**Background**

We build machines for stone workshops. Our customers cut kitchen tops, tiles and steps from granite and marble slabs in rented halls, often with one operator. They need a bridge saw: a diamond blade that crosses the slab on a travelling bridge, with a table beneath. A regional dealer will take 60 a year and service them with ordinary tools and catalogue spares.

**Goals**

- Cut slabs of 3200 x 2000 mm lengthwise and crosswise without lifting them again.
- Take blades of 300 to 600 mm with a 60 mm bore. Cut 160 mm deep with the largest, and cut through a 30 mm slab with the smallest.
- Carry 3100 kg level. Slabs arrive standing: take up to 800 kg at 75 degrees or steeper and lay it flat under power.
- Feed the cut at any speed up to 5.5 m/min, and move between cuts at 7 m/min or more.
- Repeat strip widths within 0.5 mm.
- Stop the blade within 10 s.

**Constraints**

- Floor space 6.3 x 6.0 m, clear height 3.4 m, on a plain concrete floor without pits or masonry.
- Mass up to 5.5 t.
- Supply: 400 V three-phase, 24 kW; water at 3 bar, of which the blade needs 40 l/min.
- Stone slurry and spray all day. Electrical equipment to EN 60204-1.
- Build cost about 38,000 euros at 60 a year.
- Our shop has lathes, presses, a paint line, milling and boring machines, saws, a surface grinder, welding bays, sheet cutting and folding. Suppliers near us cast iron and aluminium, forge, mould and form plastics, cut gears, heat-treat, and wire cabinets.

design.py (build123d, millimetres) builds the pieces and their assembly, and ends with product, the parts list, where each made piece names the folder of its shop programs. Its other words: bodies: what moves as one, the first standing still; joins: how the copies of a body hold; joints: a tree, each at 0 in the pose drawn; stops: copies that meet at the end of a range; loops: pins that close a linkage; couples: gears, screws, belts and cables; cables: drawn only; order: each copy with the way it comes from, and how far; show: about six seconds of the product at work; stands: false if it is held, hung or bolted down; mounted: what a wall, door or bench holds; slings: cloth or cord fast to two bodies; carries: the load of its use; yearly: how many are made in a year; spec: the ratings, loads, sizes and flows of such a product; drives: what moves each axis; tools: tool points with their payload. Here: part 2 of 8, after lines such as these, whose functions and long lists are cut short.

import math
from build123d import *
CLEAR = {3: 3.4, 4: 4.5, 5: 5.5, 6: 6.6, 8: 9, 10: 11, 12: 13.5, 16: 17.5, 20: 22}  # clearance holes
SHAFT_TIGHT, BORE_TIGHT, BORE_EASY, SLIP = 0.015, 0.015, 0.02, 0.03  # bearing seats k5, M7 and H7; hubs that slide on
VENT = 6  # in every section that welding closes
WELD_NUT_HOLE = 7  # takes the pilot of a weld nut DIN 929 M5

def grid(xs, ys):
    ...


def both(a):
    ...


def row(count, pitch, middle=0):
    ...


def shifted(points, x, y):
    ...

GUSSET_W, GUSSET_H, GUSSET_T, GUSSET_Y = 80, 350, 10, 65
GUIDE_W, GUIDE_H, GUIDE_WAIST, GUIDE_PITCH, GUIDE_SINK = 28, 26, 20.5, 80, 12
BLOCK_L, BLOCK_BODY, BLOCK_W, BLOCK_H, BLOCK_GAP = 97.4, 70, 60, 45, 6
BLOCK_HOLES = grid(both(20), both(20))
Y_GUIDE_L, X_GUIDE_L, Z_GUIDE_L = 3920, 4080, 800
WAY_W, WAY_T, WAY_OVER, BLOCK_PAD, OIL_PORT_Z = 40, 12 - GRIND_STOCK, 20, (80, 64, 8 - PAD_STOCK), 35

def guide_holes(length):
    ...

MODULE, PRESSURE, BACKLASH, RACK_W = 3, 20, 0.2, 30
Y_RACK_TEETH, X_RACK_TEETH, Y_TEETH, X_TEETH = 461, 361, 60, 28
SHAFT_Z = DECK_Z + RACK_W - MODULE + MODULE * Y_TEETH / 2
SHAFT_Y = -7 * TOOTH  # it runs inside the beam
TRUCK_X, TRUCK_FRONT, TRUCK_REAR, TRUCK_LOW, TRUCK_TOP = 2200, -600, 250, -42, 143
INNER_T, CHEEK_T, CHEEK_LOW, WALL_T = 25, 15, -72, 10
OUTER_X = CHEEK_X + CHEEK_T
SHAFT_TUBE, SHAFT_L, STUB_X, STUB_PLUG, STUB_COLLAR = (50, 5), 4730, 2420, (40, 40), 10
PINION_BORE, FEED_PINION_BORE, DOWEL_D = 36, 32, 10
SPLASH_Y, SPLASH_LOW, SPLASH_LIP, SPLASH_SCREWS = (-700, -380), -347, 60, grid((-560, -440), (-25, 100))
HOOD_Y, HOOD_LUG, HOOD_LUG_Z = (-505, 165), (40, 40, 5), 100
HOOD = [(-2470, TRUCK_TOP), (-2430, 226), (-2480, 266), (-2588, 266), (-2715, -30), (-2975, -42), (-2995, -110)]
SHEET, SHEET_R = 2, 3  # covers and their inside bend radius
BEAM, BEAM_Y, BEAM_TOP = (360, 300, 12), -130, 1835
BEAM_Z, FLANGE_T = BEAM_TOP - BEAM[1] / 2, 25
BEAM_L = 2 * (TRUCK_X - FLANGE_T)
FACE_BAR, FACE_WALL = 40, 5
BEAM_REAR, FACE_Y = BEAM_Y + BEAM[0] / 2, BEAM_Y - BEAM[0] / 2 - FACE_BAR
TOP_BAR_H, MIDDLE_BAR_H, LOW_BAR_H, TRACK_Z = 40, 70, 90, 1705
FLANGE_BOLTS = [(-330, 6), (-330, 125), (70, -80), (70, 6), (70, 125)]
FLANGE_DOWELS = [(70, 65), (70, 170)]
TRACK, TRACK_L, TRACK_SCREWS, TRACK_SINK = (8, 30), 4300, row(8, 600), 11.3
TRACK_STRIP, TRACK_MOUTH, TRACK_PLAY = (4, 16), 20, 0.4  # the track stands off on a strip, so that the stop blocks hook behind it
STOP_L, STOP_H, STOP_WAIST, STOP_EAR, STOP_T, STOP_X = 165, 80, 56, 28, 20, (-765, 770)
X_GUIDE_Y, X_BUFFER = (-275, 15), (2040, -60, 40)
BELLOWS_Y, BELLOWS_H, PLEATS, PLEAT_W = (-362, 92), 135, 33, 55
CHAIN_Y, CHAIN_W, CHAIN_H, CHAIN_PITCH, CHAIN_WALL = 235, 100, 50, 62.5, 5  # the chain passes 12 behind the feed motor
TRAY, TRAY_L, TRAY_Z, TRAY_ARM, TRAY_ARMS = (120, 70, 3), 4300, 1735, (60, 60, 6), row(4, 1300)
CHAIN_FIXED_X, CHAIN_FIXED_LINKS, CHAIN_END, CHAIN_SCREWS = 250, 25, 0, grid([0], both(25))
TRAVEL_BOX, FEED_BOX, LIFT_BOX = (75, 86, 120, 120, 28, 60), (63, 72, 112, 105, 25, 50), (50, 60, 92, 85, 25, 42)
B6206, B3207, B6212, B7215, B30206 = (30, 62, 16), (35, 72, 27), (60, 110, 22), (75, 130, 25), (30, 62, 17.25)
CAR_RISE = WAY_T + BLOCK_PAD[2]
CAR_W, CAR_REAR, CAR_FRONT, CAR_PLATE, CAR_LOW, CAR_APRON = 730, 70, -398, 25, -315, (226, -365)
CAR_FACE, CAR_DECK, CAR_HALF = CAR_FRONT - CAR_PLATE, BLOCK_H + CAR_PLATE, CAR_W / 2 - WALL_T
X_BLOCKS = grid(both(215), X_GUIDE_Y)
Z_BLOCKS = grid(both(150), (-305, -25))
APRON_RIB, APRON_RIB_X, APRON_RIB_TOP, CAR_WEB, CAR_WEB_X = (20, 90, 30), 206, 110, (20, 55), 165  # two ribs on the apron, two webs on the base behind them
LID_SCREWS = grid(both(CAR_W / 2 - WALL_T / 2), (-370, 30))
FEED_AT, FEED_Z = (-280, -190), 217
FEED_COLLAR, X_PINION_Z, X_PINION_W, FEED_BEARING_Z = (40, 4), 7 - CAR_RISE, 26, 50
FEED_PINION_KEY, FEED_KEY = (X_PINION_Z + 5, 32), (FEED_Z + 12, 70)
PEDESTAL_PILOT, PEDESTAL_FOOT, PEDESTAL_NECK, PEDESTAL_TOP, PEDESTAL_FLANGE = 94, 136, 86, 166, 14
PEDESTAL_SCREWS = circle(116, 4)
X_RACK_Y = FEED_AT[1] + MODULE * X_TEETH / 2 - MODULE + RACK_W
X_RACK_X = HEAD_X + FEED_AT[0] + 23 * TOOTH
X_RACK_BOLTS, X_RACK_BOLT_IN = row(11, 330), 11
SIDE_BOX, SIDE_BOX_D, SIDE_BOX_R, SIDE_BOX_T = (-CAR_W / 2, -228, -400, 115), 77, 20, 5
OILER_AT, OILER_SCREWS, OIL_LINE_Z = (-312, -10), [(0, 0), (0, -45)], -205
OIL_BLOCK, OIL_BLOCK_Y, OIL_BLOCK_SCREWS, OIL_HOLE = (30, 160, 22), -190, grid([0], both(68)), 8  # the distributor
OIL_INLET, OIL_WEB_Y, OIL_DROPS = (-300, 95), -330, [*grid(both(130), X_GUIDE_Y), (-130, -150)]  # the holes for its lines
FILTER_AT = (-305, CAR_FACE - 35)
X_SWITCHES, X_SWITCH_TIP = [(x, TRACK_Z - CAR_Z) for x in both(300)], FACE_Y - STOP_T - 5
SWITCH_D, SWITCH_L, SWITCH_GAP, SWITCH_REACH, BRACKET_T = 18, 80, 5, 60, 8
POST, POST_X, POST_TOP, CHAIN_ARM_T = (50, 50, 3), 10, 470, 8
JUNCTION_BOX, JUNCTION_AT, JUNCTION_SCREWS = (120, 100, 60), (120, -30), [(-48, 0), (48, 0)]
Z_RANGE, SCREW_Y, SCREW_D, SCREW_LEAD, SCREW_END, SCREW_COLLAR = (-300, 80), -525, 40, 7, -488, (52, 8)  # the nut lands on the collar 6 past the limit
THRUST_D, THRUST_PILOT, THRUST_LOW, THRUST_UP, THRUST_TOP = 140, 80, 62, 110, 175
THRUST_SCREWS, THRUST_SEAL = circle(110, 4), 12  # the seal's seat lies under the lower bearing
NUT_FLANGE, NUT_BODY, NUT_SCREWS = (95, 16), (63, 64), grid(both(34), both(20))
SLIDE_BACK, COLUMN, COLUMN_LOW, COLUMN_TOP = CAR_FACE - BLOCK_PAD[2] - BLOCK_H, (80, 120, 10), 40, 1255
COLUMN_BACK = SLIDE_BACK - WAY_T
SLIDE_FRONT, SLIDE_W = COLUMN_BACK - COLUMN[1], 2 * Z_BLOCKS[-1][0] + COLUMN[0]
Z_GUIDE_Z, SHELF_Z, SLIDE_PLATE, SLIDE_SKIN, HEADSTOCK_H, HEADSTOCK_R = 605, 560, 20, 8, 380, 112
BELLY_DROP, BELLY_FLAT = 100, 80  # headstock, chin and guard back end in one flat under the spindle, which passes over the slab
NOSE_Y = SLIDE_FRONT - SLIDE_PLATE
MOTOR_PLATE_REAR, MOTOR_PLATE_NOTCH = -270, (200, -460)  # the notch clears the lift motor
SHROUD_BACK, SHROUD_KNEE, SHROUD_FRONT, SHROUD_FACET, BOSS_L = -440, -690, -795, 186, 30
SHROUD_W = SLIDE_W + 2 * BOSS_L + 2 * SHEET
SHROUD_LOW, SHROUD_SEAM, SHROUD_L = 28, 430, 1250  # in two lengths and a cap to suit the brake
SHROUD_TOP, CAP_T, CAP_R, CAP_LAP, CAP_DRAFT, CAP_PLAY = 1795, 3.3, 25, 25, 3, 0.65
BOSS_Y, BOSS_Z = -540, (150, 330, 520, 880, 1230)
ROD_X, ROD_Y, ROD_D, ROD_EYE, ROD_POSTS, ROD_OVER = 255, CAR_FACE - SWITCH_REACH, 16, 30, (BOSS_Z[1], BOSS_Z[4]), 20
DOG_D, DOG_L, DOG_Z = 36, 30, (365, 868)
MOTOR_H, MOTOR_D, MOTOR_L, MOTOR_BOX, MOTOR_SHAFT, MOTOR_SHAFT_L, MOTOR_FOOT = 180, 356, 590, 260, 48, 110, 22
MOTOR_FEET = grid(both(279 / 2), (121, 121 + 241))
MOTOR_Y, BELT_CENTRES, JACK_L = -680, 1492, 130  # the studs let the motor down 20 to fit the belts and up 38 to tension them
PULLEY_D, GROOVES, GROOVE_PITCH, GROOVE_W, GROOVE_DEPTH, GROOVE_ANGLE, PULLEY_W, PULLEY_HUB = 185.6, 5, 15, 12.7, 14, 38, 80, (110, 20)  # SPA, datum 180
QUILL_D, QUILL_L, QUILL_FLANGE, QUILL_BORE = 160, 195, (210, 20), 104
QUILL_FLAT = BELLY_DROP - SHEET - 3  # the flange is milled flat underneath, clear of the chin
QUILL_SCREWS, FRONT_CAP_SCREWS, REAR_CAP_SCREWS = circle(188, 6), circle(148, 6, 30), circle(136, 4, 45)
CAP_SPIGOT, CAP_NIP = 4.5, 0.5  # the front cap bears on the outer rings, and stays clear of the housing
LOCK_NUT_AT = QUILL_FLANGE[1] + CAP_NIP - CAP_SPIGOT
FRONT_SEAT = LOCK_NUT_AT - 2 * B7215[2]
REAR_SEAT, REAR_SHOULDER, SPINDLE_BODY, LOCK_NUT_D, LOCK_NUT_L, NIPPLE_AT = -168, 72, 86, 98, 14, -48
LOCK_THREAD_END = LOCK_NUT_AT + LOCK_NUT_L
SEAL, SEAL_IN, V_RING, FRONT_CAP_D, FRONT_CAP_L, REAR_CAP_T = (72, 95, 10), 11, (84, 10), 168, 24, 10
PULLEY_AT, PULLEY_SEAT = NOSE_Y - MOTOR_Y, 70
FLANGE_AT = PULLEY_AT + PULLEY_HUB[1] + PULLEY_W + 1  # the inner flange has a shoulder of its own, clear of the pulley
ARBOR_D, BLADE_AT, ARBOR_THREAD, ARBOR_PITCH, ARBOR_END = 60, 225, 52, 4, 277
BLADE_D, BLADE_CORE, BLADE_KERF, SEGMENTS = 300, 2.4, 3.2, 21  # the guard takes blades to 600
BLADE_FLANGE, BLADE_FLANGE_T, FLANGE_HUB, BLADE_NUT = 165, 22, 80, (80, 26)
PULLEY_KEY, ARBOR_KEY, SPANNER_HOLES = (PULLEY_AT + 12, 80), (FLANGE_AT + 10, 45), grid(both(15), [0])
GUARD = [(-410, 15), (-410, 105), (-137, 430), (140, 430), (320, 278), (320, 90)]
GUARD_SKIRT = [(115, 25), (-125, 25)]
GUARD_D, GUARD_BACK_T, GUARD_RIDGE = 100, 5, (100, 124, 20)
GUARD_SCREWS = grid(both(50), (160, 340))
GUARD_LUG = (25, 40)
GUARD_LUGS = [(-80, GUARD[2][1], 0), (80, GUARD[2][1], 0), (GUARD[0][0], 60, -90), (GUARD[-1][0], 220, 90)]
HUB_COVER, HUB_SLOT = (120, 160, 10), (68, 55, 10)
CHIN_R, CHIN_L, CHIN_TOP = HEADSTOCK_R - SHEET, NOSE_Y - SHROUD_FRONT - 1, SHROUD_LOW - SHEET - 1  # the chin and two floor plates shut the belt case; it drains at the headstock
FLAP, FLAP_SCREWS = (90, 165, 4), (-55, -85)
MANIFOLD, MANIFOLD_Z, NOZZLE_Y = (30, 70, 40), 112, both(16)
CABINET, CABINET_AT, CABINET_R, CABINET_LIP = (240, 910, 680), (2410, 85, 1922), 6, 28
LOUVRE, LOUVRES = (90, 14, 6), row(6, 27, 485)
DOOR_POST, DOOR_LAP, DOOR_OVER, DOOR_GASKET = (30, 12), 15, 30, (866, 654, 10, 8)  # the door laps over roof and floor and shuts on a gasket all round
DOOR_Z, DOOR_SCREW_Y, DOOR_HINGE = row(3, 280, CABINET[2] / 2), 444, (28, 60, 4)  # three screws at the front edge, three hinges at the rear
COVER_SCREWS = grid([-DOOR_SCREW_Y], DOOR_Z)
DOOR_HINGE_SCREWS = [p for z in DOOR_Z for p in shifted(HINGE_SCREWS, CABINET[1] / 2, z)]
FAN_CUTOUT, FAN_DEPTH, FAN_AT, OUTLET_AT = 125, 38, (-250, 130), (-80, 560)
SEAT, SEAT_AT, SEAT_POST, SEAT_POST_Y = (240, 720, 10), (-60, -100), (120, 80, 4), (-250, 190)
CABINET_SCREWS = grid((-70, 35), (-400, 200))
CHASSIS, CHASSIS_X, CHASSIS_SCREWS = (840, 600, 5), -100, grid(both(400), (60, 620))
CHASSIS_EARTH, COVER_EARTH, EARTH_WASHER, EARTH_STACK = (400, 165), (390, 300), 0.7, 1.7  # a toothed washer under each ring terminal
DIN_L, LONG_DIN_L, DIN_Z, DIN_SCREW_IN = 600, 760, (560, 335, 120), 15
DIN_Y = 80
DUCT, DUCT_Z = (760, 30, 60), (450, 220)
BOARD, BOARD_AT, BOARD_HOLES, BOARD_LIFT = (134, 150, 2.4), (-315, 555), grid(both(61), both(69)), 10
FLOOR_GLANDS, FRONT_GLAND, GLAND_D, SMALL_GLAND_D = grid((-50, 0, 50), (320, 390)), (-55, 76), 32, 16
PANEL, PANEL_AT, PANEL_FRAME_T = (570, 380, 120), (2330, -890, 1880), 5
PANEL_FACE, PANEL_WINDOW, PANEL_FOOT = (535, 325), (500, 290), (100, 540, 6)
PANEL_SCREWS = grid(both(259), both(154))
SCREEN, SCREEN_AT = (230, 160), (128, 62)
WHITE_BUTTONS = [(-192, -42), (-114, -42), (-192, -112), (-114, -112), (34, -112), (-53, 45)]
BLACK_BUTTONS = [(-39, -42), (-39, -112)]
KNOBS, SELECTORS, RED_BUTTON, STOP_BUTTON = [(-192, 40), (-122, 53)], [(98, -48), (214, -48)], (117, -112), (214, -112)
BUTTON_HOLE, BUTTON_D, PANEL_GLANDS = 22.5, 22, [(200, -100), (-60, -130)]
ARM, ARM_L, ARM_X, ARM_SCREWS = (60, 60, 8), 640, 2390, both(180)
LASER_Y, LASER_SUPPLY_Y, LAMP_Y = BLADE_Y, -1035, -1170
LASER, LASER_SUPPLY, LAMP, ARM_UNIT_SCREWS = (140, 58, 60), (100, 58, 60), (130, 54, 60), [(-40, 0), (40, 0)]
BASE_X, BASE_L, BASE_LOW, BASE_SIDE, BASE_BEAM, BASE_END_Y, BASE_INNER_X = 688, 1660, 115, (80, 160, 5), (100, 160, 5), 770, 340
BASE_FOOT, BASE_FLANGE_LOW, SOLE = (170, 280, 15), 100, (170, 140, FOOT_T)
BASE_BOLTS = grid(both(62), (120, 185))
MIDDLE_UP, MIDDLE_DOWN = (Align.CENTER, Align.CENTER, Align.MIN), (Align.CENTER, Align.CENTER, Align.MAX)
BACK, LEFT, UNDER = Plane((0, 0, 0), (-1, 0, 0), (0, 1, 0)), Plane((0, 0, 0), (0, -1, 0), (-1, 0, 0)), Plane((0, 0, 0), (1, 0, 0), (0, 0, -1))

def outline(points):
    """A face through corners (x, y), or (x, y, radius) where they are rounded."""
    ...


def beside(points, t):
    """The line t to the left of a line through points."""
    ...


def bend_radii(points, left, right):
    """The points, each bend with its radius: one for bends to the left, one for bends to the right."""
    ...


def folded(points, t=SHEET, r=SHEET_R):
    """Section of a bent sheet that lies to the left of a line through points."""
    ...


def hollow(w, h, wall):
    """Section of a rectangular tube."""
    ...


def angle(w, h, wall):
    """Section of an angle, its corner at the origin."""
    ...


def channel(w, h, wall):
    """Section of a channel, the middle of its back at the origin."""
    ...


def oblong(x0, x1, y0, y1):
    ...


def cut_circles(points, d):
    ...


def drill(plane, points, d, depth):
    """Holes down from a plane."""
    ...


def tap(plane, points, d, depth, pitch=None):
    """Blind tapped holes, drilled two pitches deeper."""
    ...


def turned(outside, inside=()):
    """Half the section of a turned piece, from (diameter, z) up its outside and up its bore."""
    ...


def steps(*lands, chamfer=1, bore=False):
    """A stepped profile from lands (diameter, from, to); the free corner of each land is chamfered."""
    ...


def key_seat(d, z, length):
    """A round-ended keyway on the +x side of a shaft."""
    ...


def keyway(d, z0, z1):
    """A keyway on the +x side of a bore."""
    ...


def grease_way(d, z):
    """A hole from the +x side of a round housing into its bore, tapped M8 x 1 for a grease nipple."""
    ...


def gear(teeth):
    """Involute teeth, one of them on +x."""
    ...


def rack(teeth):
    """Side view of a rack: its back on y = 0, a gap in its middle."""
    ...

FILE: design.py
def make_splash_plate():
    front, rear = SPLASH_Y
    with BuildPart() as plate:
        extrude(Plane.XY.offset(SPLASH_LOW) * folded([(SPLASH_LIP, rear), (0, rear), (0, front), (-SPLASH_LIP, front)]), amount=TRUCK_TOP - SPLASH_LOW)
        extrude(Plane.XZ.offset(-front + 5) * outline([(-SPLASH_LIP, 0), (-SPLASH_LIP, SPLASH_LOW), (-16, SPLASH_LOW)]), amount=-10, mode=Mode.SUBTRACT)
        extrude(Plane.XZ.offset(-rear + 5) * outline([(SPLASH_LIP, TRUCK_TOP), (SPLASH_LIP, SPLASH_LOW), (18, SPLASH_LOW)]), amount=-10, mode=Mode.SUBTRACT)
        drill(Plane.YZ.offset(SHEET), SPLASH_SCREWS, CLEAR[8], SHEET)
    return plate.part


HOOD_LINE = shifted(HOOD, OUTER_X, 0)  # from the cheek's outer face


def make_hood():
    with BuildPart() as hood:
        extrude(Plane.XZ * folded(shifted(HOOD_LINE[:1], 0, 1) + HOOD_LINE[1:], r=8), amount=(HOOD_Y[1] - HOOD_Y[0]) / 2 - SHEET, both=True)
    return hood.part


def make_hood_end():
    with BuildPart() as plate:
        extrude(Plane.XZ * outline(bend_radii(HOOD_LINE, 8 + SHEET, 8) + [(0, HOOD_LINE[-1][1]), (0, TRUCK_TOP)]), amount=SHEET / 2, both=True)
    return plate.part


def make_hood_lug():
    with BuildPart() as lug:
        extrude(angle(*HOOD_LUG), amount=20, both=True)
        drill(Plane.YZ.offset(HOOD_LUG[2]), [(25, 0)], CLEAR[8], HOOD_LUG[2])
    return lug.part


# ---- Bridge beam
def make_bridge_beam():
    top = Plane.XY.offset(BEAM[1] / 2)
    with BuildPart() as beam:
        extrude(Plane.YZ * hollow(*BEAM), amount=BEAM_L / 2, both=True)
        drill(top, [(X_RACK_X + x, X_RACK_Y - X_RACK_BOLT_IN - BEAM_Y) for x in X_RACK_BOLTS], 8, BEAM[2])  # M8
    return beam.part


def rail_seat(length):
    """A flat whose ground top, z = 0, seats a profile rail 30."""
    Box(length + 2 * WAY_OVER, WAY_W, WAY_T, align=MIDDLE_DOWN)
    drill(Plane.XY, grid(guide_holes(length), [0]), 8, WAY_T)  # M8


def make_feed_way():
    with BuildPart() as flat:
        rail_seat(X_GUIDE_L)
    return flat.part


def face_bar(h):
    extrude(Plane.YZ * hollow(FACE_BAR, h, FACE_WALL), amount=BEAM_L / 2, both=True)
    drill(BACK.offset(FACE_BAR / 2), [(100, 0)], VENT, FACE_WALL)


def make_upper_face_bar():
    with BuildPart() as bar:
        face_bar(TOP_BAR_H)
    return bar.part


def make_middle_face_bar():
    with BuildPart() as bar:
        face_bar(MIDDLE_BAR_H)
        drill(Plane.XZ.offset(FACE_BAR / 2), grid(TRACK_SCREWS, [0]), 5, FACE_WALL)  # M5
    return bar.part


def make_lower_face_bar():
    with BuildPart() as bar:
        face_bar(LOW_BAR_H)
    return bar.part


def make_beam_flange():
    with BuildPart() as plate:
        with BuildSketch(Plane.YZ):
            add(oblong(FACE_Y, BEAM_REAR + 45, BEAM_TOP - BEAM[1] - SHAFT_Z, BEAM_TOP - SHAFT_Z))
            cut_circles([(SHAFT_Y, 0)], SHAFT_TUBE[0] + 6)
            cut_circles(FLANGE_BOLTS, CLEAR[16])
            cut_circles(FLANGE_DOWELS, DOWEL_D + 0.03)
        extrude(amount=FLANGE_T / 2, both=True)
    return plate.part


def make_stop_track():
    with BuildPart() as track:
        Box(TRACK_L, *TRACK, align=(Align.CENTER, Align.MAX, Align.CENTER))
        with Locations(*[Plane.XZ.offset(TRACK[0]).location * Pos(x, 0) for x in TRACK_SCREWS]):
            CounterSinkHole(CLEAR[5] / 2, TRACK_SINK / 2, counter_sink_angle=90)
    return track.part


def make_track_strip():
    with BuildPart() as strip:
        Box(TRACK_L, *TRACK_STRIP, align=(Align.CENTER, Align.MAX, Align.CENTER))
        drill(Plane.XZ.offset(TRACK_STRIP[0]), grid(TRACK_SCREWS, [0]), CLEAR[5], TRACK_STRIP[0])
    return strip.part


TRACK_MIDDLE = -TRACK_STRIP[0] - TRACK[0] / 2


def make_stop_block():
    x, waist, z = STOP_L / 2, STOP_WAIST / 2, STOP_H / 2
    upper = [(x, z, 4), (x - STOP_EAR, z, 4), (x - STOP_EAR - 8, waist), (STOP_EAR + 8 - x, waist), (STOP_EAR - x, z, 4), (-x, z, 4)]
    with BuildPart() as block:
        extrude(Plane.XZ * outline(upper + [(-p[0], -p[1], *p[2:]) for p in upper]), amount=STOP_T)
        Box(STOP_L, -TRACK_MIDDLE, TRACK_MOUTH, align=(Align.CENTER, Align.MAX, Align.CENTER), mode=Mode.SUBTRACT)
        with Locations((0, TRACK_MIDDLE, 0)):
            Box(STOP_L, TRACK[0] + TRACK_PLAY, TRACK[1] + TRACK_PLAY, mode=Mode.SUBTRACT)  # a T-slot keeps it on the track
        drill(Plane.XY.offset(z), grid(both(x - STOP_EAR / 2), [TRACK_MIDDLE]), 6, z - TRACK[1] / 2)  # M6 set screws squeeze the track
    return block.part


def make_feed_rack():
    with BuildPart() as bar:
        extrude(rack(X_RACK_TEETH), amount=RACK_W)
        drill(Plane.XY.offset(RACK_W), grid(X_RACK_BOLTS, [X_RACK_BOLT_IN]), CLEAR[8], RACK_W)
    return bar.part


def make_buffer_post():
    with BuildPart() as post:
        Box(30, 50, 60, align=(Align.MIN, Align.CENTER, Align.MIN))
        drill(LEFT, [(0, X_BUFFER[2])], 6, 30)  # M6
    return post.part


def make_tray_arm():
    with BuildPart() as arm:
        extrude(Plane.XZ * hollow(*TRAY_ARM), amount=-(CHAIN_Y + TRAY[0] / 2 - BEAM_REAR))
    return arm.part


def make_chain_tray():
    with BuildPart() as tray:
        extrude(Plane.YZ * channel(*TRAY), amount=TRAY_L / 2, both=True)
        drill(Plane.XY.offset(TRAY[2]), shifted(CHAIN_SCREWS, CHAIN_FIXED_X, 0), CLEAR[6], TRAY[2])
    return tray.part


# ---- Carriage
def make_carriage_base():
    tongue, rear = THRUST_D / 2 + 3, CAR_REAR - WALL_T
    with BuildPart() as plate:
        with BuildSketch():
            add(outline([(-CAR_HALF, rear), (-CAR_HALF, CAR_FRONT), (-tongue, CAR_FRONT), (-tongue, SCREW_Y - tongue, 60), (tongue, SCREW_Y - tongue, 60), (tongue, CAR_FRONT), (CAR_HALF, CAR_FRONT), (CAR_HALF, rear)]))
            cut_circles([p for at in X_BLOCKS for p in shifted(BLOCK_HOLES, *at)], CLEAR[8])
            cut_circles([FEED_AT], PEDESTAL_PILOT)
            cut_circles(shifted(PEDESTAL_SCREWS, *FEED_AT), 8)  # M8
            cut_circles([(0, SCREW_Y)], THRUST_PILOT)
            cut_circles(shifted(THRUST_SCREWS, 0, SCREW_Y), CLEAR[10])
            cut_circles(shifted(OIL_BLOCK_SCREWS, 0, OIL_BLOCK_Y), 6)  # M6
            cut_circles(OIL_DROPS, OIL_HOLE)
        extrude(amount=CAR_PLATE)
    return plate.part


def make_carriage_front():
    x, gap, (apron, low) = CAR_W / 2, THRUST_D / 2 + 4, CAR_APRON
    with BuildPart() as plate:
        with BuildSketch(Plane.XZ):
            half = [(apron, low), (apron + 20, CAR_LOW), (x, CAR_LOW), (x, BELLOWS_H), (gap + 60, BELLOWS_H), (gap, CAR_DECK), (gap, BLOCK_H)]
            add(outline(half + [(-u, z) for u, z in half[::-1]]))
            cut_circles([p for at in Z_BLOCKS for p in shifted(BLOCK_HOLES, *at)], CLEAR[8])
            cut_circles(X_SWITCHES, SWITCH_D)  # M18 x 1
            cut_circles([OIL_INLET], OIL_HOLE)
        extrude(amount=CAR_PLATE)
    return plate.part


def make_apron_rib():
    t, deep, tip = APRON_RIB
    low = CAR_APRON[1] + 10
    with BuildPart() as rib:
        extrude(Plane.YZ * outline([(0, low), (0, APRON_RIB_TOP), (-deep, APRON_RIB_TOP, 30), (-deep, -150), (-tip, low)]), amount=t / 2, both=True)
    return rib.part


def make_carriage_web():
    t, h = CAR_WEB
    with BuildPart() as web:
        extrude(Plane.YZ * oblong(CAR_FRONT, CAR_REAR - WALL_T, 0, h), amount=t / 2, both=True)
        drill(Plane.YZ.offset(t / 2), [(OIL_WEB_Y, OIL_INLET[1] - CAR_DECK)], OIL_HOLE, t)
    return web.part


def make_block_pad():
    with BuildPart() as pad:
        with BuildSketch():
            RectangleRounded(*BLOCK_PAD[:2], 4)
            cut_circles(BLOCK_HOLES, CLEAR[8])
        extrude(amount=BLOCK_PAD[2])
    return pad.part


def make_carriage_end():
    with BuildPart() as plate:
        with BuildSketch(Plane.YZ):
            add(oblong(CAR_FRONT, CAR_REAR, 3 - CAR_RISE, BELLOWS_H))
            for y in X_GUIDE_Y:
                add(oblong(y - WAY_W / 2 - 8, y + WAY_W / 2 + 8, -CAR_RISE, GUIDE_H - BLOCK_PAD[2] + 3), mode=Mode.SUBTRACT)
            add(oblong(X_RACK_Y - RACK_W - 3, X_RACK_Y + 3, -CAR_RISE, RACK_W + 11 - CAR_RISE), mode=Mode.SUBTRACT)
        extrude(amount=WALL_T / 2, both=True)
        tap(Plane.XY.offset(BELLOWS_H), [(0, y) for _, y in LID_SCREWS[:2]], 5, 12)
    return plate.part


def make_carriage_rear():
    with BuildPart() as plate:
        extrude(Plane.XZ * oblong(*both(CAR_HALF), BLOCK_H, BELLOWS_H), amount=WALL_T)
    return plate.part


def make_carriage_lid():
    with BuildPart() as lid:
        with BuildSketch():
            add(oblong(*both(CAR_W / 2 + 2), CAR_FRONT, CAR_REAR - 1))
            cut_circles([FEED_AT], PEDESTAL_FOOT + 4)
            cut_circles(LID_SCREWS, CLEAR[5])
            cut_circles(shifted(JUNCTION_SCREWS, *JUNCTION_AT), WELD_NUT_HOLE)
        extrude(amount=SHEET)
    return lid.part


def make_side_box_band():
    left, right, low, top = SIDE_BOX
    with BuildPart() as band:
        extrude(Plane.XZ * folded([(right, top), (left, top), (left, low), (right, low)], r=SIDE_BOX_R), amount=SIDE_BOX_D - SIDE_BOX_T)
        drill(Plane.XY.offset(low + SHEET), [(FILTER_AT[0], FILTER_AT[1] - CAR_FACE)], BUTTON_HOLE, SHEET)
    return band.part


def make_side_box_front():
    left, right, low, top = SIDE_BOX
    with BuildPart() as plate:
        with BuildSketch(Plane.XZ):
            add(outline([(right, top), (left, top, SIDE_BOX_R + SHEET), (left, low, SIDE_BOX_R + SHEET), (right, low)]))
            cut_circles(shifted(OILER_SCREWS, *OILER_AT), 5)  # M5
            cut_circles([(OILER_AT[0], OIL_LINE_Z)], SMALL_GLAND_D)  # M16 x 1.5
        extrude(amount=SIDE_BOX_T)
    return plate.part


def make_switch_bracket():
    reach = SWITCH_REACH
    with BuildPart() as bracket:
        with BuildSketch(Plane.YZ):
            add(outline([(0, -22), (0, 22), (-reach - 22, 22, 10), (-reach - 22, -22, 10)]))
            cut_circles([(-reach, 0)], SWITCH_D + 0.5)
        extrude(amount=BRACKET_T)
    return bracket.part


def make_chain_post():
    with BuildPart() as post:
        extrude(hollow(*POST), amount=POST_TOP - BLOCK_H)
    return post.part


def make_chain_arm():
    with BuildPart() as plate:
        with BuildSketch():
            add(outline([(x, y, 6) for x, y in ((-35, CAR_REAR - CHAIN_Y), (35, CAR_REAR - CHAIN_Y), (35, CHAIN_W / 2 + 5), (-35, CHAIN_W / 2 + 5))]))
            cut_circles(shifted(CHAIN_SCREWS, CHAIN_END - POST_X, 0), CLEAR[6])
        extrude(amount=CHAIN_ARM_T)
    return plate.part


def make_feed_pedestal():
    top, seat = FEED_Z - CAR_DECK, FEED_BEARING_Z - CAR_DECK
    with BuildPart() as pedestal:
        outside = steps((PEDESTAL_PILOT - 0.7, seat, 0), (PEDESTAL_FOOT, 0, PEDESTAL_FLANGE), (PEDESTAL_NECK, PEDESTAL_FLANGE, top - PEDESTAL_FLANGE), (PEDESTAL_TOP, top - PEDESTAL_FLANGE, top))
        revolve(turned(outside, steps((B6206[1] - BORE_TIGHT, seat, seat + B6206[2]), (54, seat + B6206[2], top), bore=True)), Axis.Z)
        drill(Plane.XY.offset(PEDESTAL_FLANGE), PEDESTAL_SCREWS, CLEAR[8], PEDESTAL_FLANGE)
        drill(Plane.XY.offset(top), PEDESTAL_SCREWS, 16, PEDESTAL_FLANGE)  # the foot's screws and their driver pass here
        drill(Plane.XY.offset(top), reducer_screws(FEED_BOX), 8, PEDESTAL_FLANGE)  # M8
    return pedestal.part


FEED_SHAFT_TOP = FEED_Z + FEED_BOX[2] - 1


def make_feed_shaft():
    with BuildPart() as shaft:
        revolve(turned(steps((FEED_COLLAR[0], X_PINION_Z - FEED_COLLAR[1], X_PINION_Z), (FEED_PINION_BORE - SLIP, X_PINION_Z, FEED_BEARING_Z - 1), (B6206[0] + SHAFT_TIGHT, FEED_BEARING_Z - 1, FEED_BEARING_Z + 25),
                             (B6206[0] - 2, FEED_BEARING_Z + 25, FEED_Z), (FEED_BOX[4] - SLIP, FEED_Z, FEED_SHAFT_TOP), chamfer=0.5)), Axis.Z)
        key_seat(FEED_PINION_BORE, *FEED_PINION_KEY)
        key_seat(FEED_BOX[4], *FEED_KEY)
        tap(Plane.XY.offset(FEED_SHAFT_TOP), [(0, 0)], 8, 18)
    return shaft.part


def make_feed_pinion():
    length = FEED_BEARING_Z - X_PINION_Z
    with BuildPart() as pinion:
        revolve(turned(steps((56, 0, length - 3), (B6206[0] + 13, length - 3, length)), steps((FEED_PINION_BORE, 0, length), bore=True)), Axis.Z)
        with BuildSketch():
            add(gear(X_TEETH))
            Circle(24, mode=Mode.SUBTRACT)
        extrude(amount=X_PINION_W)
        keyway(FEED_PINION_BORE, 0, length)
    return pinion.part


LOCK_NUT_Z, LIFT_LOCK_NUT = THRUST_UP + B30206[2], (45, 9)
THRUST_NIPPLE_Z = LOCK_NUT_Z + LIFT_LOCK_NUT[1] / 2


def make_thrust_housing():
    low, up, top = (z - CAR_DECK for z in (THRUST_LOW, THRUST_UP, THRUST_TOP))
    with BuildPart() as housing:
        bore = steps((B30206[1] - BORE_TIGHT, low - THRUST_SEAL, low + B30206[2]), (54, low + B30206[2], up), (B30206[1] - BORE_TIGHT, up, up + 16), (B30206[1] + 4, up + 16, top), bore=True)
        revolve(turned(steps((THRUST_PILOT - 0.7, low - THRUST_SEAL, 0), (THRUST_D, 0, top)), bore), Axis.Z)
        tap(UNDER, THRUST_SCREWS, 10, 20)
        tap(Plane.XY.offset(top), reducer_screws(LIFT_BOX), 8, 21)
        grease_way(THRUST_D, THRUST_NIPPLE_Z - CAR_DECK)  # with the nipple out, a hex key reaches the lock nut's screw through it
    return housing.part


# ---- Slide
def make_slide_column():
    with BuildPart() as column:
        extrude(hollow(*COLUMN), amount=COLUMN_TOP - COLUMN_LOW)
    return column.part


def make_lift_way():
    with BuildPart() as flat:
        rail_seat(Z_GUIDE_L)
    return flat.part


def make_slide_skin():
    with BuildPart() as plate:
        with BuildSketch(Plane.XZ):
            Rectangle(SLIDE_W - 40, COLUMN_TOP - HEADSTOCK_H)
            with Locations((0, 200), (0, -70)):
                RectangleRounded(130, 200, 40, mode=Mode.SUBTRACT)  # hand holes to the lift drive
        extrude(amount=SLIDE_SKIN)
    return plate.part


def belly(half, top, drop=BELLY_DROP):
    """The head's underside about the spindle's axis: two upright sides that are rounded into the flat."""
    r = half - BELLY_FLAT / 2
    return outline([(-half, top), (-half, -drop, r), (half, -drop, r), (half, top)])


def make_headstock():
    x = SLIDE_W / 2 - 20
    with BuildPart() as plate:
        with BuildSketch(Plane.XZ):
            add(oblong(-x, x, COLUMN_LOW, HEADSTOCK_H))
            Circle(HEADSTOCK_R)
            add(oblong(-x, x, 0, HEADSTOCK_H), mode=Mode.INTERSECT)
            add(belly(HEADSTOCK_R, 0))
            Circle(QUILL_D / 2, mode=Mode.SUBTRACT)
            cut_circles(QUILL_SCREWS, 10)  # M10
        extrude(amount=SLIDE_PLATE)
    return plate.part


def make_motor_plate():
    with BuildPart() as plate:
        with BuildSketch():
            x, notch, rear = SLIDE_W / 2, MOTOR_PLATE_NOTCH[0] / 2, MOTOR_PLATE_REAR
            half = [(x, SLIDE_FRONT - SLIDE_SKIN), (x, rear), (notch, rear), (notch, MOTOR_PLATE_NOTCH[1], 20)]
            add(outline(shifted(half + [(-p[0], *p[1:]) for p in half[::-1]], 0, -COLUMN_BACK)))
            cut_circles(shifted(MOTOR_FEET, 0, MOTOR_Y - COLUMN_BACK), 12)  # M12 jacking studs, at the feet of IEC 180M
        extrude(amount=SLIDE_PLATE)
    return plate.part


def make_motor_gusset():
    reach = MOTOR_PLATE_REAR - COLUMN_BACK - 10
    with BuildPart() as gusset:
        extrude(Plane.YZ * outline([(0, 0), (0, -130), (12, -130), (reach, -12), (reach, 0)]), amount=GUSSET_T / 2, both=True)
    return gusset.part


def make_nut_shelf():
    with BuildPart() as shelf:
        with BuildSketch():
            add(oblong(*both(SLIDE_W / 2 - COLUMN[0]), SLIDE_FRONT - SCREW_Y, COLUMN_BACK - SCREW_Y))
            with Locations((0, 50)):
                SlotCenterToCenter(100, SCREW_D + 6, rotation=90, mode=Mode.SUBTRACT)
            cut_circles(NUT_SCREWS, 8)  # M8
        extrude(amount=SLIDE_PLATE)
    return shelf.part


def make_shroud_boss():
    with BuildPart() as boss:
        Cylinder(12.5, BOSS_L, align=MIDDLE_UP)
        tap(Plane.XY.offset(BOSS_L), [(0, 0)], 8, 20)
    return boss.part


STANDOFF_L = NOSE_Y - SHROUD_FRONT - SHEET


def make_guard_standoff():
    with BuildPart() as standoff:
        Cylinder(12.5, STANDOFF_L, align=MIDDLE_UP)
        tap(Plane.XY.offset(STANDOFF_L), [(0, 0)], 10, 22)
    return standoff.part


SHROUD_HALF = [(SHROUD_FACET / 2, SHROUD_FRONT), (SHROUD_W / 2, SHROUD_KNEE), (SHROUD_W / 2, SHROUD_BACK)]
SHROUD_LINE = shifted([(-x, y) for x, y in SHROUD_HALF[::-1]] + SHROUD_HALF, 0, -BOSS_Y)  # from the line of its screws
CAP_SCREWS = [(y - BOSS_Y, SHROUD_SEAM + SHROUD_L - CAP_LAP / 2) for y in (-650, -480)]


def shroud(low, top):
    extrude(Plane.XY.offset(low) * folded(SHROUD_LINE), amount=top - low)
    drill(Plane.YZ.offset(SHROUD_W / 2), [(0, z) for z in BOSS_Z if low < z < top], CLEAR[8], SHROUD_W)


def make_shroud():
    with BuildPart() as sheet:
        shroud(SHROUD_SEAM, SHROUD_SEAM + SHROUD_L)
        drill(Plane.YZ.offset(SHROUD_W / 2), CAP_SCREWS, WELD_NUT_HOLE, SHROUD_W)
    return sheet.part


def make_lower_shroud():
    front = Plane.XZ.offset(BOSS_Y - SHROUD_FRONT)
    with BuildPart() as sheet:
        shroud(SHROUD_LOW, SHROUD_SEAM)
        drill(front, GUARD_SCREWS, CLEAR[10], SHEET)
        drill(front, [(0, 0)], FLANGE_HUB + 20, SHEET)
    return sheet.part

def make_shroud_floor():
    with BuildPart() as plate:
        extrude(outline([(CHIN_R, SHROUD_FRONT + 1), (CHIN_R + 8, SHROUD_FRONT + 1), (SHROUD_W / 2 + 2, SHROUD_KNEE - 4), (SHROUD_W / 2 + 2, SHROUD_BACK), (CHIN_R, SHROUD_BACK)]), amount=SHEET / 2, both=True)
    return plate.part


CAP_LOW = SHROUD_SEAM + SHROUD_L - CAP_LAP


def cap_body(inset, low=0, back=0):
    """The cap's drafted shape with its rounded top, from its rim; inset leaves the room inside it."""
    high, lean = SHROUD_TOP - CAP_LOW - inset, math.tan(math.radians(CAP_DRAFT))
    line = [(SHROUD_LINE[0][0], SHROUD_LINE[0][1] + back), *SHROUD_LINE[1:-1], (SHROUD_LINE[-1][0], SHROUD_LINE[-1][1] + back)]
    with BuildPart() as body:
        for z in (low, high):
            corner = 6 + z / 5 - inset  # the creases round off toward the top
            with BuildSketch(Plane.XY.offset(z)):
                add(outline(bend_radii(beside(line, inset - CAP_T - CAP_PLAY + (z - CAP_LAP) * lean), corner, corner)))
        loft(ruled=True)
        rim = body.edges().group_by(Axis.Z)[-1].sort_by(Axis.Y)[:-1]
        fillet(rim, CAP_R - inset)
    return body.part


def make_shroud_cap():
    room = cap_body(CAP_T, -1, 1)
    shape = cap_body(0)
    with BuildPart() as cap:
        add(shape)
        add(room, mode=Mode.SUBTRACT)
        drill(Plane.YZ.offset(SHROUD_W), shifted(CAP_SCREWS, 0, -CAP_LOW), CLEAR[6], 2 * SHROUD_W)
    return cap.part


def make_limit_rod():
    with BuildPart() as rod:
        Cylinder(ROD_D / 2, ROD_POSTS[1] - ROD_POSTS[0] + 2 * ROD_OVER, align=MIDDLE_UP)
    return rod.part


def make_limit_rod_holder():
    reach, rear = ROD_X - SHROUD_W / 2, ROD_Y - BOSS_Y
    with BuildPart() as holder:
        with BuildSketch():
            add(outline([(0, -15), (12, -15), (12, 18), (reach + ROD_EYE / 2, 30), (reach + ROD_EYE / 2, rear + ROD_EYE / 2, 8), (0, rear + ROD_EYE / 2)]))
            cut_circles([(reach, rear)], ROD_D + 0.5)
        extrude(amount=10, both=True)
        drill(Plane.YZ.offset(12), [(0, 0)], CLEAR[8], 12)
        drill(Plane.YZ.offset(reach + ROD_EYE / 2), [(rear, 0)], 6, ROD_EYE / 2)  # M6 set screw
    return holder.part


def make_limit_dog():
    with BuildPart() as dog:
        revolve(turned(steps((DOG_D, *both(DOG_L / 2))), steps((ROD_D + 0.5, *both(DOG_L / 2)), bore=True)), Axis.Z)
        drill(Plane.XZ.offset(DOG_D / 2), [(0, 0)], 8, DOG_D / 2)  # M8, for its knob
    return dog.part


# ---- Spindle and belt drive
def make_spindle_housing():
    nose = QUILL_FLANGE[1]
    with BuildPart() as housing:
        bore = steps((B6212[1] + SLIP, -QUILL_L, REAR_SEAT + 3), (QUILL_BORE, REAR_SEAT + 3, FRONT_SEAT), (B7215[1] + BORE_EASY, FRONT_SEAT, nose), bore=True)
        revolve(turned(steps((QUILL_D - 2, -QUILL_L, -30), (QUILL_D - 0.1, -30, 0), (QUILL_FLANGE[0], 0, nose)), bore), Axis.Z)
        extrude(oblong(*both(QUILL_FLANGE[0] / 2), -QUILL_FLANGE[0], -QUILL_FLAT), amount=nose, mode=Mode.SUBTRACT)
        drill(Plane.XY.offset(nose), QUILL_SCREWS, CLEAR[10], nose)
        tap(Plane.XY.offset(nose), FRONT_CAP_SCREWS, 8, 15)
        tap(UNDER.offset(QUILL_L), REAR_CAP_SCREWS, 8, 18)
        grease_way(QUILL_D - 2, NIPPLE_AT)  # fresh grease goes forward through the paired bearings and out under the seals' lips
    return housing.part


def make_front_cap():
    seat = SEAL_IN + SEAL[2]
    with BuildPart() as cap:  # its spigot centres it and clamps the outer rings; the lip seal goes in from behind, and the V-ring runs on its face
        bore = steps((B7215[1] - 14, -CAP_SPIGOT, SEAL_IN), (SEAL[1], SEAL_IN, seat), (SEAL[0] + 2, seat, FRONT_CAP_L), chamfer=0.5, bore=True)
        revolve(turned(steps((B7215[1] - 0.05, -CAP_SPIGOT, 0), (FRONT_CAP_D, 0, 12), (B7215[1], 12, FRONT_CAP_L), chamfer=0.5), bore), Axis.Z)
        drill(Plane.XY.offset(12), FRONT_CAP_SCREWS, CLEAR[8], 12)
    return cap.part


def make_rear_cap():
    with BuildPart() as cap:
        revolve(turned(steps((B6212[1] - 0.1, -3.5, 0), (QUILL_D - 2, 0, REAR_CAP_T))), Axis.Z)
        drill(Plane.XY.offset(REAR_CAP_T), REAR_CAP_SCREWS, CLEAR[8], REAR_CAP_T)
    return cap.part


ARBOR_SHOULDER = BLADE_AT + BLADE_CORE / 2 + 14


def make_spindle():
    with BuildPart() as shaft:  # blade seat 60 g6; M75 x 2 for the bearing nut; M52 x 4, left-handed, for the blade nut; hardened under the seals
        revolve(turned(steps((B6212[0] + SHAFT_TIGHT, REAR_SEAT - B6212[2], REAR_SEAT), (REAR_SHOULDER, REAR_SEAT, REAR_SEAT + 10), (SPINDLE_BODY, REAR_SEAT + 10, FRONT_SEAT),
                             (B7215[0] + SHAFT_TIGHT, FRONT_SEAT, LOCK_NUT_AT - 4), (B7215[0], LOCK_NUT_AT - 4, LOCK_THREAD_END), (SEAL[0], LOCK_THREAD_END, PULLEY_AT),
                             (PULLEY_SEAT - SLIP, PULLEY_AT, FLANGE_AT), (ARBOR_D - SLIP, FLANGE_AT, ARBOR_SHOULDER), (ARBOR_THREAD, ARBOR_SHOULDER, ARBOR_END), chamfer=0.5)), Axis.Z)
        key_seat(PULLEY_SEAT, *PULLEY_KEY)
        key_seat(ARBOR_D, *ARBOR_KEY)
        drill(Plane.XY.offset(ARBOR_END), SPANNER_HOLES, 8, 12)  # a pin spanner holds the spindle while the blade is changed
    return shaft.part


GROOVE_Z = row(GROOVES, GROOVE_PITCH, PULLEY_HUB[1] + PULLEY_W / 2)
GROOVE_LEAN = math.tan(math.radians(GROOVE_ANGLE / 2))
PULLEY_L = PULLEY_HUB[1] + PULLEY_W


def vee(z, depth):
    """An SPA groove or belt in section, as (radius, z)."""
    r, half = PULLEY_D / 2, GROOVE_W / 2
    return [(r, z - half), (r, z + half), (r - depth, z + half - depth * GROOVE_LEAN), (r - depth, z - half + depth * GROOVE_LEAN)]


def pulley(bore):
    revolve(turned(steps((PULLEY_HUB[0], 0, PULLEY_HUB[1]), (PULLEY_D, PULLEY_HUB[1], PULLEY_L)), steps((bore, 0, PULLEY_L), chamfer=0.5, bore=True)), Axis.Z)
    revolve([Plane.XZ * outline(vee(z, GROOVE_DEPTH)) for z in GROOVE_Z], Axis.Z, mode=Mode.SUBTRACT)
    keyway(bore, 0, PULLEY_L)
    drill(Plane.XZ.offset(PULLEY_HUB[0] / 2), [(0, PULLEY_HUB[1] / 2)], 8, PULLEY_HUB[0] / 2)  # M8 set screw


def make_spindle_pulley():
    with BuildPart() as wheel:
        pulley(PULLEY_SEAT)
    return wheel.part


def make_motor_pulley():
    with BuildPart() as wheel:
        pulley(MOTOR_SHAFT)
    return wheel.part


INNER_FLANGE_L = BLADE_AT - BLADE_CORE / 2 - FLANGE_AT


def blade_flange(length):
    """From its hub to the face that bears on the blade, which is relieved inside the rim."""
    outside = [(FLANGE_HUB - 2, 0), (FLANGE_HUB, 1), (FLANGE_HUB, length - BLADE_FLANGE_T + 4), (BLADE_FLANGE, length - 8), (BLADE_FLANGE, length - 1), (BLADE_FLANGE - 2, length)]
    revolve(turned(outside, steps((ARBOR_D, 0, length - 1.5), (BLADE_FLANGE - 40, length - 1.5, length), chamfer=0.5, bore=True)), Axis.Z)


def make_inner_flange():
    with BuildPart() as flange:
        blade_flange(INNER_FLANGE_L)
        keyway(ARBOR_D, 0, INNER_FLANGE_L)
    return flange.part


def make_outer_flange():
    with BuildPart() as flange:
        blade_flange(BLADE_FLANGE_T)
    return flange.part


# ---- Blade guard
GUARD_LINE = GUARD[::-1]


def make_guard_back():
    with BuildPart() as plate:
        with BuildSketch(Plane.XZ):
            add(outline(bend_radii(beside(GUARD_LINE, SHEET + 0.5), SHEET_R, SHEET_R) + GUARD_SKIRT[::-1]))
            add(belly(CHIN_R + SHEET + 2, CHIN_TOP))  # along the flat the chin is welded from inside
            Circle(FLANGE_HUB / 2 + 3, mode=Mode.SUBTRACT)
            cut_circles(GUARD_SCREWS, CLEAR[10])
        extrude(amount=GUARD_BACK_T)
    return plate.part


def make_pulley_chin():
    with BuildPart() as chin:
        with BuildSketch(Plane.XZ):
            add(belly(CHIN_R + SHEET, CHIN_TOP))
            add(belly(CHIN_R, CHIN_TOP, BELLY_DROP - SHEET), mode=Mode.SUBTRACT)
        extrude(amount=-CHIN_L)
    return chin.part


def make_guard_lug():
    with BuildPart() as lug:
        Box(GUARD_LUG[1], GUARD_LUG[0], GUARD_LUG[0], align=MIDDLE_DOWN)
        drill(Plane.XY, [(0, 0)], 8, GUARD_LUG[0])  # M8
    return lug.part


GUARD_LUG_Y = -GUARD_BACK_T - GUARD_LUG[0] / 2
GUARD_LUG_AT = [Pos(x, GUARD_LUG_Y, z) * Rot(0, turn, 0) for x, z, turn in GUARD_LUGS]


def make_guard_rim():
    flat, foot, rise = GUARD_RIDGE
    with BuildPart() as rim:
        extrude(Plane.XZ * folded(GUARD_LINE), amount=GUARD_D)
        roof = outline([(-foot + 3, -GUARD_D), (-flat + 1, -GUARD_D - rise + 0.5), (flat - 1, -GUARD_D - rise + 0.5), (foot - 3, -GUARD_D)])
        extrude(Plane.XY.offset(GUARD[2][1] - SHEET) * roof, amount=SHEET)  # closes the top of the front's ridge
        for at in GUARD_LUG_AT:
            drill(Plane(at), [(0, 0)], CLEAR[8], SHEET)
        drill(Plane.YZ.offset(GUARD[0][0] + SHEET), [(y, GUARD[0][1] + 15) for y in FLAP_SCREWS], WELD_NUT_HOLE, SHEET)
    return rim.part


def hub_slot():
    z, r, w = HUB_SLOT
    with BuildSketch() as slot:
        with BuildLine():
            arc = CenterArc((0, z), r, 40, 100)
        SlotArc(arc, w)
    return slot.sketch


def make_guard_front():
    flat, foot, rise = GUARD_RIDGE
    with BuildPart() as front:
        extrude(folded([(GUARD[-1][0], 0), (foot, 0), (flat, -rise), (-flat, -rise), (-foot, 0), (GUARD[0][0], 0)]), amount=GUARD[2][1])
        level = GUARD + [(foot + 20, GUARD_SKIRT[0][1]), (-foot - 20, GUARD_SKIRT[0][1])]
        extrude(Plane.XZ * outline(level), amount=2 * rise, mode=Mode.INTERSECT)
        extrude(Plane.XZ * hub_slot(), amount=2 * rise, mode=Mode.SUBTRACT)
    return front.part


def make_hub_cover():
    w, h, t = HUB_COVER
    low = GUARD_SKIRT[0][1]
    with BuildPart() as cover:
        extrude(Plane.XZ * outline([(-w / 2, low), (w / 2, low), (w / 2, low + h - 15), (w / 2 - 15, low + h), (15 - w / 2, low + h), (-w / 2, low + h - 15)]), amount=t)
        extrude(Plane.XZ * hub_slot(), amount=t, mode=Mode.SUBTRACT)
    return cover.part


def make_splash_flap():
    with BuildPart() as flap:
        with BuildSketch(Plane.YZ):
            add(oblong(-GUARD_D, FLAP[0] - GUARD_D, 14 - FLAP[1], 14))
            cut_circles(grid(FLAP_SCREWS, [0]), CLEAR[5])
        extrude(amount=-FLAP[2])
    return flap.part


def make_flap_strip():
    with BuildPart() as strip:
        with BuildSketch(Plane.YZ):
            add(oblong(-GUARD_D, FLAP[0] - GUARD_D, -12, 12))
            cut_circles(grid(FLAP_SCREWS, [0]), CLEAR[5])
        extrude(amount=-SHEET)
    return strip.part


def make_water_manifold():
    w, l, h = MANIFOLD
    with BuildPart() as block:
        Box(w, l, h)
        drill(BACK.offset(l / 2), [(0, 4)], 20, 14)  # M20 x 1.5 for the valve
        drill(BACK.offset(l / 2), [(0, 4)], 18.5, 18)
        drill(BACK.offset(l / 2), [(0, 4)], 12, l - 10)
        drill(UNDER.offset(h / 2), grid([0], NOZZLE_Y), 12, 9)  # M12 x 1 for the nozzles
        drill(UNDER.offset(h / 2), grid([0], NOZZLE_Y), 11, h / 2 + 4)
    return block.part


# ---- Cabinet and control panel
def make_cabinet_post():
    with BuildPart() as post:
        extrude(hollow(*SEAT_POST), amount=CABINET_AT[2] - SEAT[2] - SHAFT_Z - TRUCK_TOP)
        drill(Plane.YZ.offset(SEAT_POST[0] / 2), [(0, 30)], VENT, SEAT_POST[2])
    return post.part


def make_cabinet_seat():
    with BuildPart() as plate:
        with BuildSketch():
            RectangleRounded(*SEAT[:2], 5)
            cut_circles(shifted(CABINET_SCREWS, -SEAT_AT[0], -SEAT_AT[1]), 8)  # M8
        extrude(amount=-SEAT[2])
    return plate.part


def make_cabinet_body():
    x, h = CABINET[0] / 2, CABINET[2]
    with BuildPart() as body:
        extrude(Plane.XZ * folded([(x, h - CABINET_LIP), (x, h), (-x, h), (-x, 0), (x, 0), (x, CABINET_LIP)], r=CABINET_R), amount=CABINET[1] / 2 - SHEET, both=True)
        drill(Plane.XY.offset(SHEET), CABINET_SCREWS, CLEAR[8], SHEET)
        drill(Plane.XY.offset(SHEET), FLOOR_GLANDS, GLAND_D + 0.5, SHEET)
    return body.part


DOOR_POST_Y = CABINET[1] / 2 - SHEET - DOOR_POST[0] / 2


def make_door_post():
    w, t = DOOR_POST
    with BuildPart() as post:  # with the body's two lips, a pair of these makes the gasket's seat
        Box(w, CABINET[2] - 2 * CABINET_LIP, t, align=MIDDLE_DOWN)
        tap(Plane.XY, shifted(grid([0], DOOR_Z), DOOR_SCREW_Y - DOOR_POST_Y, -CABINET[2] / 2), 5, 7)
    return post.part


def louvre(drop):
    """The wedge that a louvre's tool presses out, or, a sheet's thickness lower, the room under it."""
    l, w, h = LOUVRE
    foot = [Vector(x, y, SHEET - drop) for x, y in ((-l / 2, -w / 2), (l / 2, -w / 2), (l / 2, w / 2), (-l / 2, w / 2))]
    lip = [Vector(x, -w / 2, SHEET + h - drop) for x in (h - l / 2, l / 2 - h)]
    sides = [foot[::-1], [foot[0], foot[1], lip[1], lip[0]], [foot[1], foot[2], lip[1]], [foot[2], foot[3], lip[0], lip[1]], [foot[3], foot[0], lip[0]]]
    return Solid(Shell([Face(Wire.make_polygon(side)) for side in sides]))


def make_cabinet_end():
    with BuildPart() as end:
        with BuildSketch():
            RectangleRounded(CABINET[0], CABINET[2], CABINET_R + SHEET, align=(Align.CENTER, Align.MIN))
            cut_circles([FRONT_GLAND], GLAND_D + 0.5)
        extrude(amount=SHEET)
        with Locations(*grid([0], LOUVRES)):
            add(louvre(0))
            add(louvre(SHEET), mode=Mode.SUBTRACT)
    return end.part


def make_cabinet_cover():
    low, top = -1, CABINET[2] + 1
    with BuildPart() as cover:
        extrude(Plane.XZ.offset(CABINET[1] / 2) * folded([(-DOOR_LAP, top), (0, top), (0, low), (-DOOR_LAP, low)]), amount=CABINET[1] + DOOR_OVER, dir=(0, 1, 0))
        drill(Plane.YZ.offset(SHEET), COVER_SCREWS + DOOR_HINGE_SCREWS, CLEAR[5], SHEET)
        drill(Plane.YZ.offset(SHEET), [COVER_EARTH], CLEAR[6], SHEET)
        with BuildSketch(Plane.YZ):
            with Locations(FAN_AT, OUTLET_AT):
                Rectangle(FAN_CUTOUT, FAN_CUTOUT)
        extrude(amount=SHEET, mode=Mode.SUBTRACT)
    return cover.part


CHASSIS_BOSS_L = CHASSIS_X + CABINET[0] / 2 - SHEET


def make_chassis_boss():
    with BuildPart() as boss:
        Cylinder(8, CHASSIS_BOSS_L, align=MIDDLE_UP)
        drill(Plane.XY.offset(CHASSIS_BOSS_L), [(0, 0)], 6, CHASSIS_BOSS_L)  # M6
    return boss.part


DIN_HOLES = grid(row(2, DIN_L - 2 * DIN_SCREW_IN, DIN_Y), DIN_Z[:1]) + grid(row(2, LONG_DIN_L - 2 * DIN_SCREW_IN), DIN_Z[1:])
DUCT_HOLES = grid(both(DUCT[0] / 2 - 40), DUCT_Z)


def make_chassis():
    with BuildPart() as plate:
        with BuildSketch(Plane.YZ):
            with Locations((0, CABINET[2] / 2)):
                RectangleRounded(*CHASSIS[:2], 5)
            cut_circles(CHASSIS_SCREWS, CLEAR[6])
            cut_circles([CHASSIS_EARTH], 6)  # M6
            cut_circles(DIN_HOLES + DUCT_HOLES, 5)  # M5
            cut_circles(shifted(BOARD_HOLES, *BOARD_AT), 3)  # M3
        extrude(amount=CHASSIS[2])
    return plate.part


def make_power_board():
    with BuildPart() as board:
        with BuildSketch():
            Rectangle(*BOARD[:2])
            cut_circles(BOARD_HOLES, 3.2)
        extrude(amount=BOARD[2])
    return board.part


def make_panel_arm():
    with BuildPart() as arm:
        extrude(Plane.XZ * hollow(*ARM), amount=ARM_L)
        drill(Plane.XY.offset(ARM[1] / 2), [(0, PANEL_AT[1] - TRUCK_FRONT + y) for y in ARM_SCREWS], 8, ARM[2])  # M8
        drill(LEFT.offset(ARM[0] / 2), [p for y in (LASER_Y, LASER_SUPPLY_Y, LAMP_Y) for p in shifted(ARM_UNIT_SCREWS, TRUCK_FRONT - y, 0)], 5, ARM[2])  # M5
    return arm.part


def make_panel_shell():
    w, h, d = PANEL
    with BuildPart() as shell:
        extrude(Plane.XZ * folded([(PANEL_FRAME_T, -h / 2), (d, -h / 2), (d, h / 2), (PANEL_FRAME_T, h / 2)], r=CABINET_R), amount=w / 2 - SHEET, both=True)
        drill(Plane.XY.offset(SHEET - h / 2), grid([ARM_X - PANEL_AT[0]], ARM_SCREWS), CLEAR[8], SHEET)
        drill(Plane.YZ.offset(d), PANEL_GLANDS[:1], GLAND_D + 0.5, SHEET)
        drill(Plane.YZ.offset(d), PANEL_GLANDS[1:], SMALL_GLAND_D + 0.5, SHEET)
    return shell.part


def make_panel_foot():
    with BuildPart() as plate:  # spreads the screws' load over the panel's floor
        with BuildSketch():
            RectangleRounded(*PANEL_FOOT[:2], 5)
            cut_circles(grid([0], ARM_SCREWS), CLEAR[8])
        extrude(amount=PANEL_FOOT[2])
    return plate.part


def make_panel_end():
    _, h, d = PANEL
    with BuildPart() as plate:
        extrude(Plane.XZ * outline([(PANEL_FRAME_T, -h / 2), (d, -h / 2, CABINET_R + SHEET), (d, h / 2, CABINET_R + SHEET), (PANEL_FRAME_T, h / 2)]), amount=SHEET / 2, both=True)
    return plate.part


def make_panel_frame():
    with BuildPart() as frame:
        with BuildSketch(LEFT):
            RectangleRounded(*PANEL[:2], 2)
            RectangleRounded(*PANEL_WINDOW, 8, mode=Mode.SUBTRACT)
            cut_circles(PANEL_SCREWS, 5)  # M5
        extrude(amount=-PANEL_FRAME_T)
    return frame.part


PANEL_BUTTONS = WHITE_BUTTONS + BLACK_BUTTONS + KNOBS + SELECTORS + [RED_BUTTON, STOP_BUTTON]
SCREEN_SCREWS = shifted(grid(both(SCREEN[0] / 2 - 7), both(SCREEN[1] / 2 - 7)), *SCREEN_AT)


def make_panel_face():
    with BuildPart() as face:
        with BuildSketch(LEFT):
            RectangleRounded(*PANEL_FACE, 4)
            with Locations(SCREEN_AT):
                RectangleRounded(SCREEN[0] - 29, SCREEN[1] - 29, 2, mode=Mode.SUBTRACT)
            cut_circles(PANEL_BUTTONS, BUTTON_HOLE)  # 22 mm operators, IEC 60947-5-1
            cut_circles(PANEL_SCREWS, CLEAR[5])
            cut_circles(SCREEN_SCREWS, CLEAR[4])
        extrude(amount=SHEET)
    return face.part


# ---- Table base
def make_base_side_beam():
    with BuildPart() as beam:
        extrude(Plane.XZ * hollow(*BASE_SIDE), amount=BASE_L / 2, both=True)
        drill(UNDER.offset(BASE_SIDE[1] / 2), [(0, 0)], VENT, BASE_SIDE[2])
    return beam.part


def make_base_end_beam():
    with BuildPart() as beam:
        extrude(Plane.YZ * hollow(*BASE_BEAM), amount=BASE_X - BASE_SIDE[0] / 2, both=True)
        drill(UNDER.offset(BASE_BEAM[1] / 2), [(0, 0)], VENT, BASE_BEAM[2])
    return beam.part


def make_base_inner_beam():
    with BuildPart() as beam:
        extrude(Plane.XZ * hollow(*BASE_BEAM), amount=BASE_END_Y - BASE_BEAM[0] / 2, both=True)
        drill(UNDER.offset(BASE_BEAM[1] / 2), [(0, 0)], VENT, BASE_BEAM[2])
    return beam.part


def make_base_flange():
    w, h, t = BASE_FOOT
    with BuildPart() as plate:
        with BuildSketch(Plane.XZ):
            add(oblong(*both(w / 2), BASE_FLANGE_LOW, h))
            cut_circles(BASE_BOLTS, 12)  # M12
        extrude(amount=t)
    return plate.part


def make_base_foot():
    w, h, t = BASE_FOOT
    half = [(w / 2, SOLE[2]), (w / 2, 70), (w / 2 - 18, 85), (w / 2, BASE_FLANGE_LOW), (w / 2, h)]
    with BuildPart() as plate:
        with BuildSketch(Plane.XZ):
            add(outline(half + [(-x, z) for x, z in half[::-1]]))
            cut_circles(BASE_BOLTS, CLEAR[12])
        extrude(amount=t)
    return plate.part
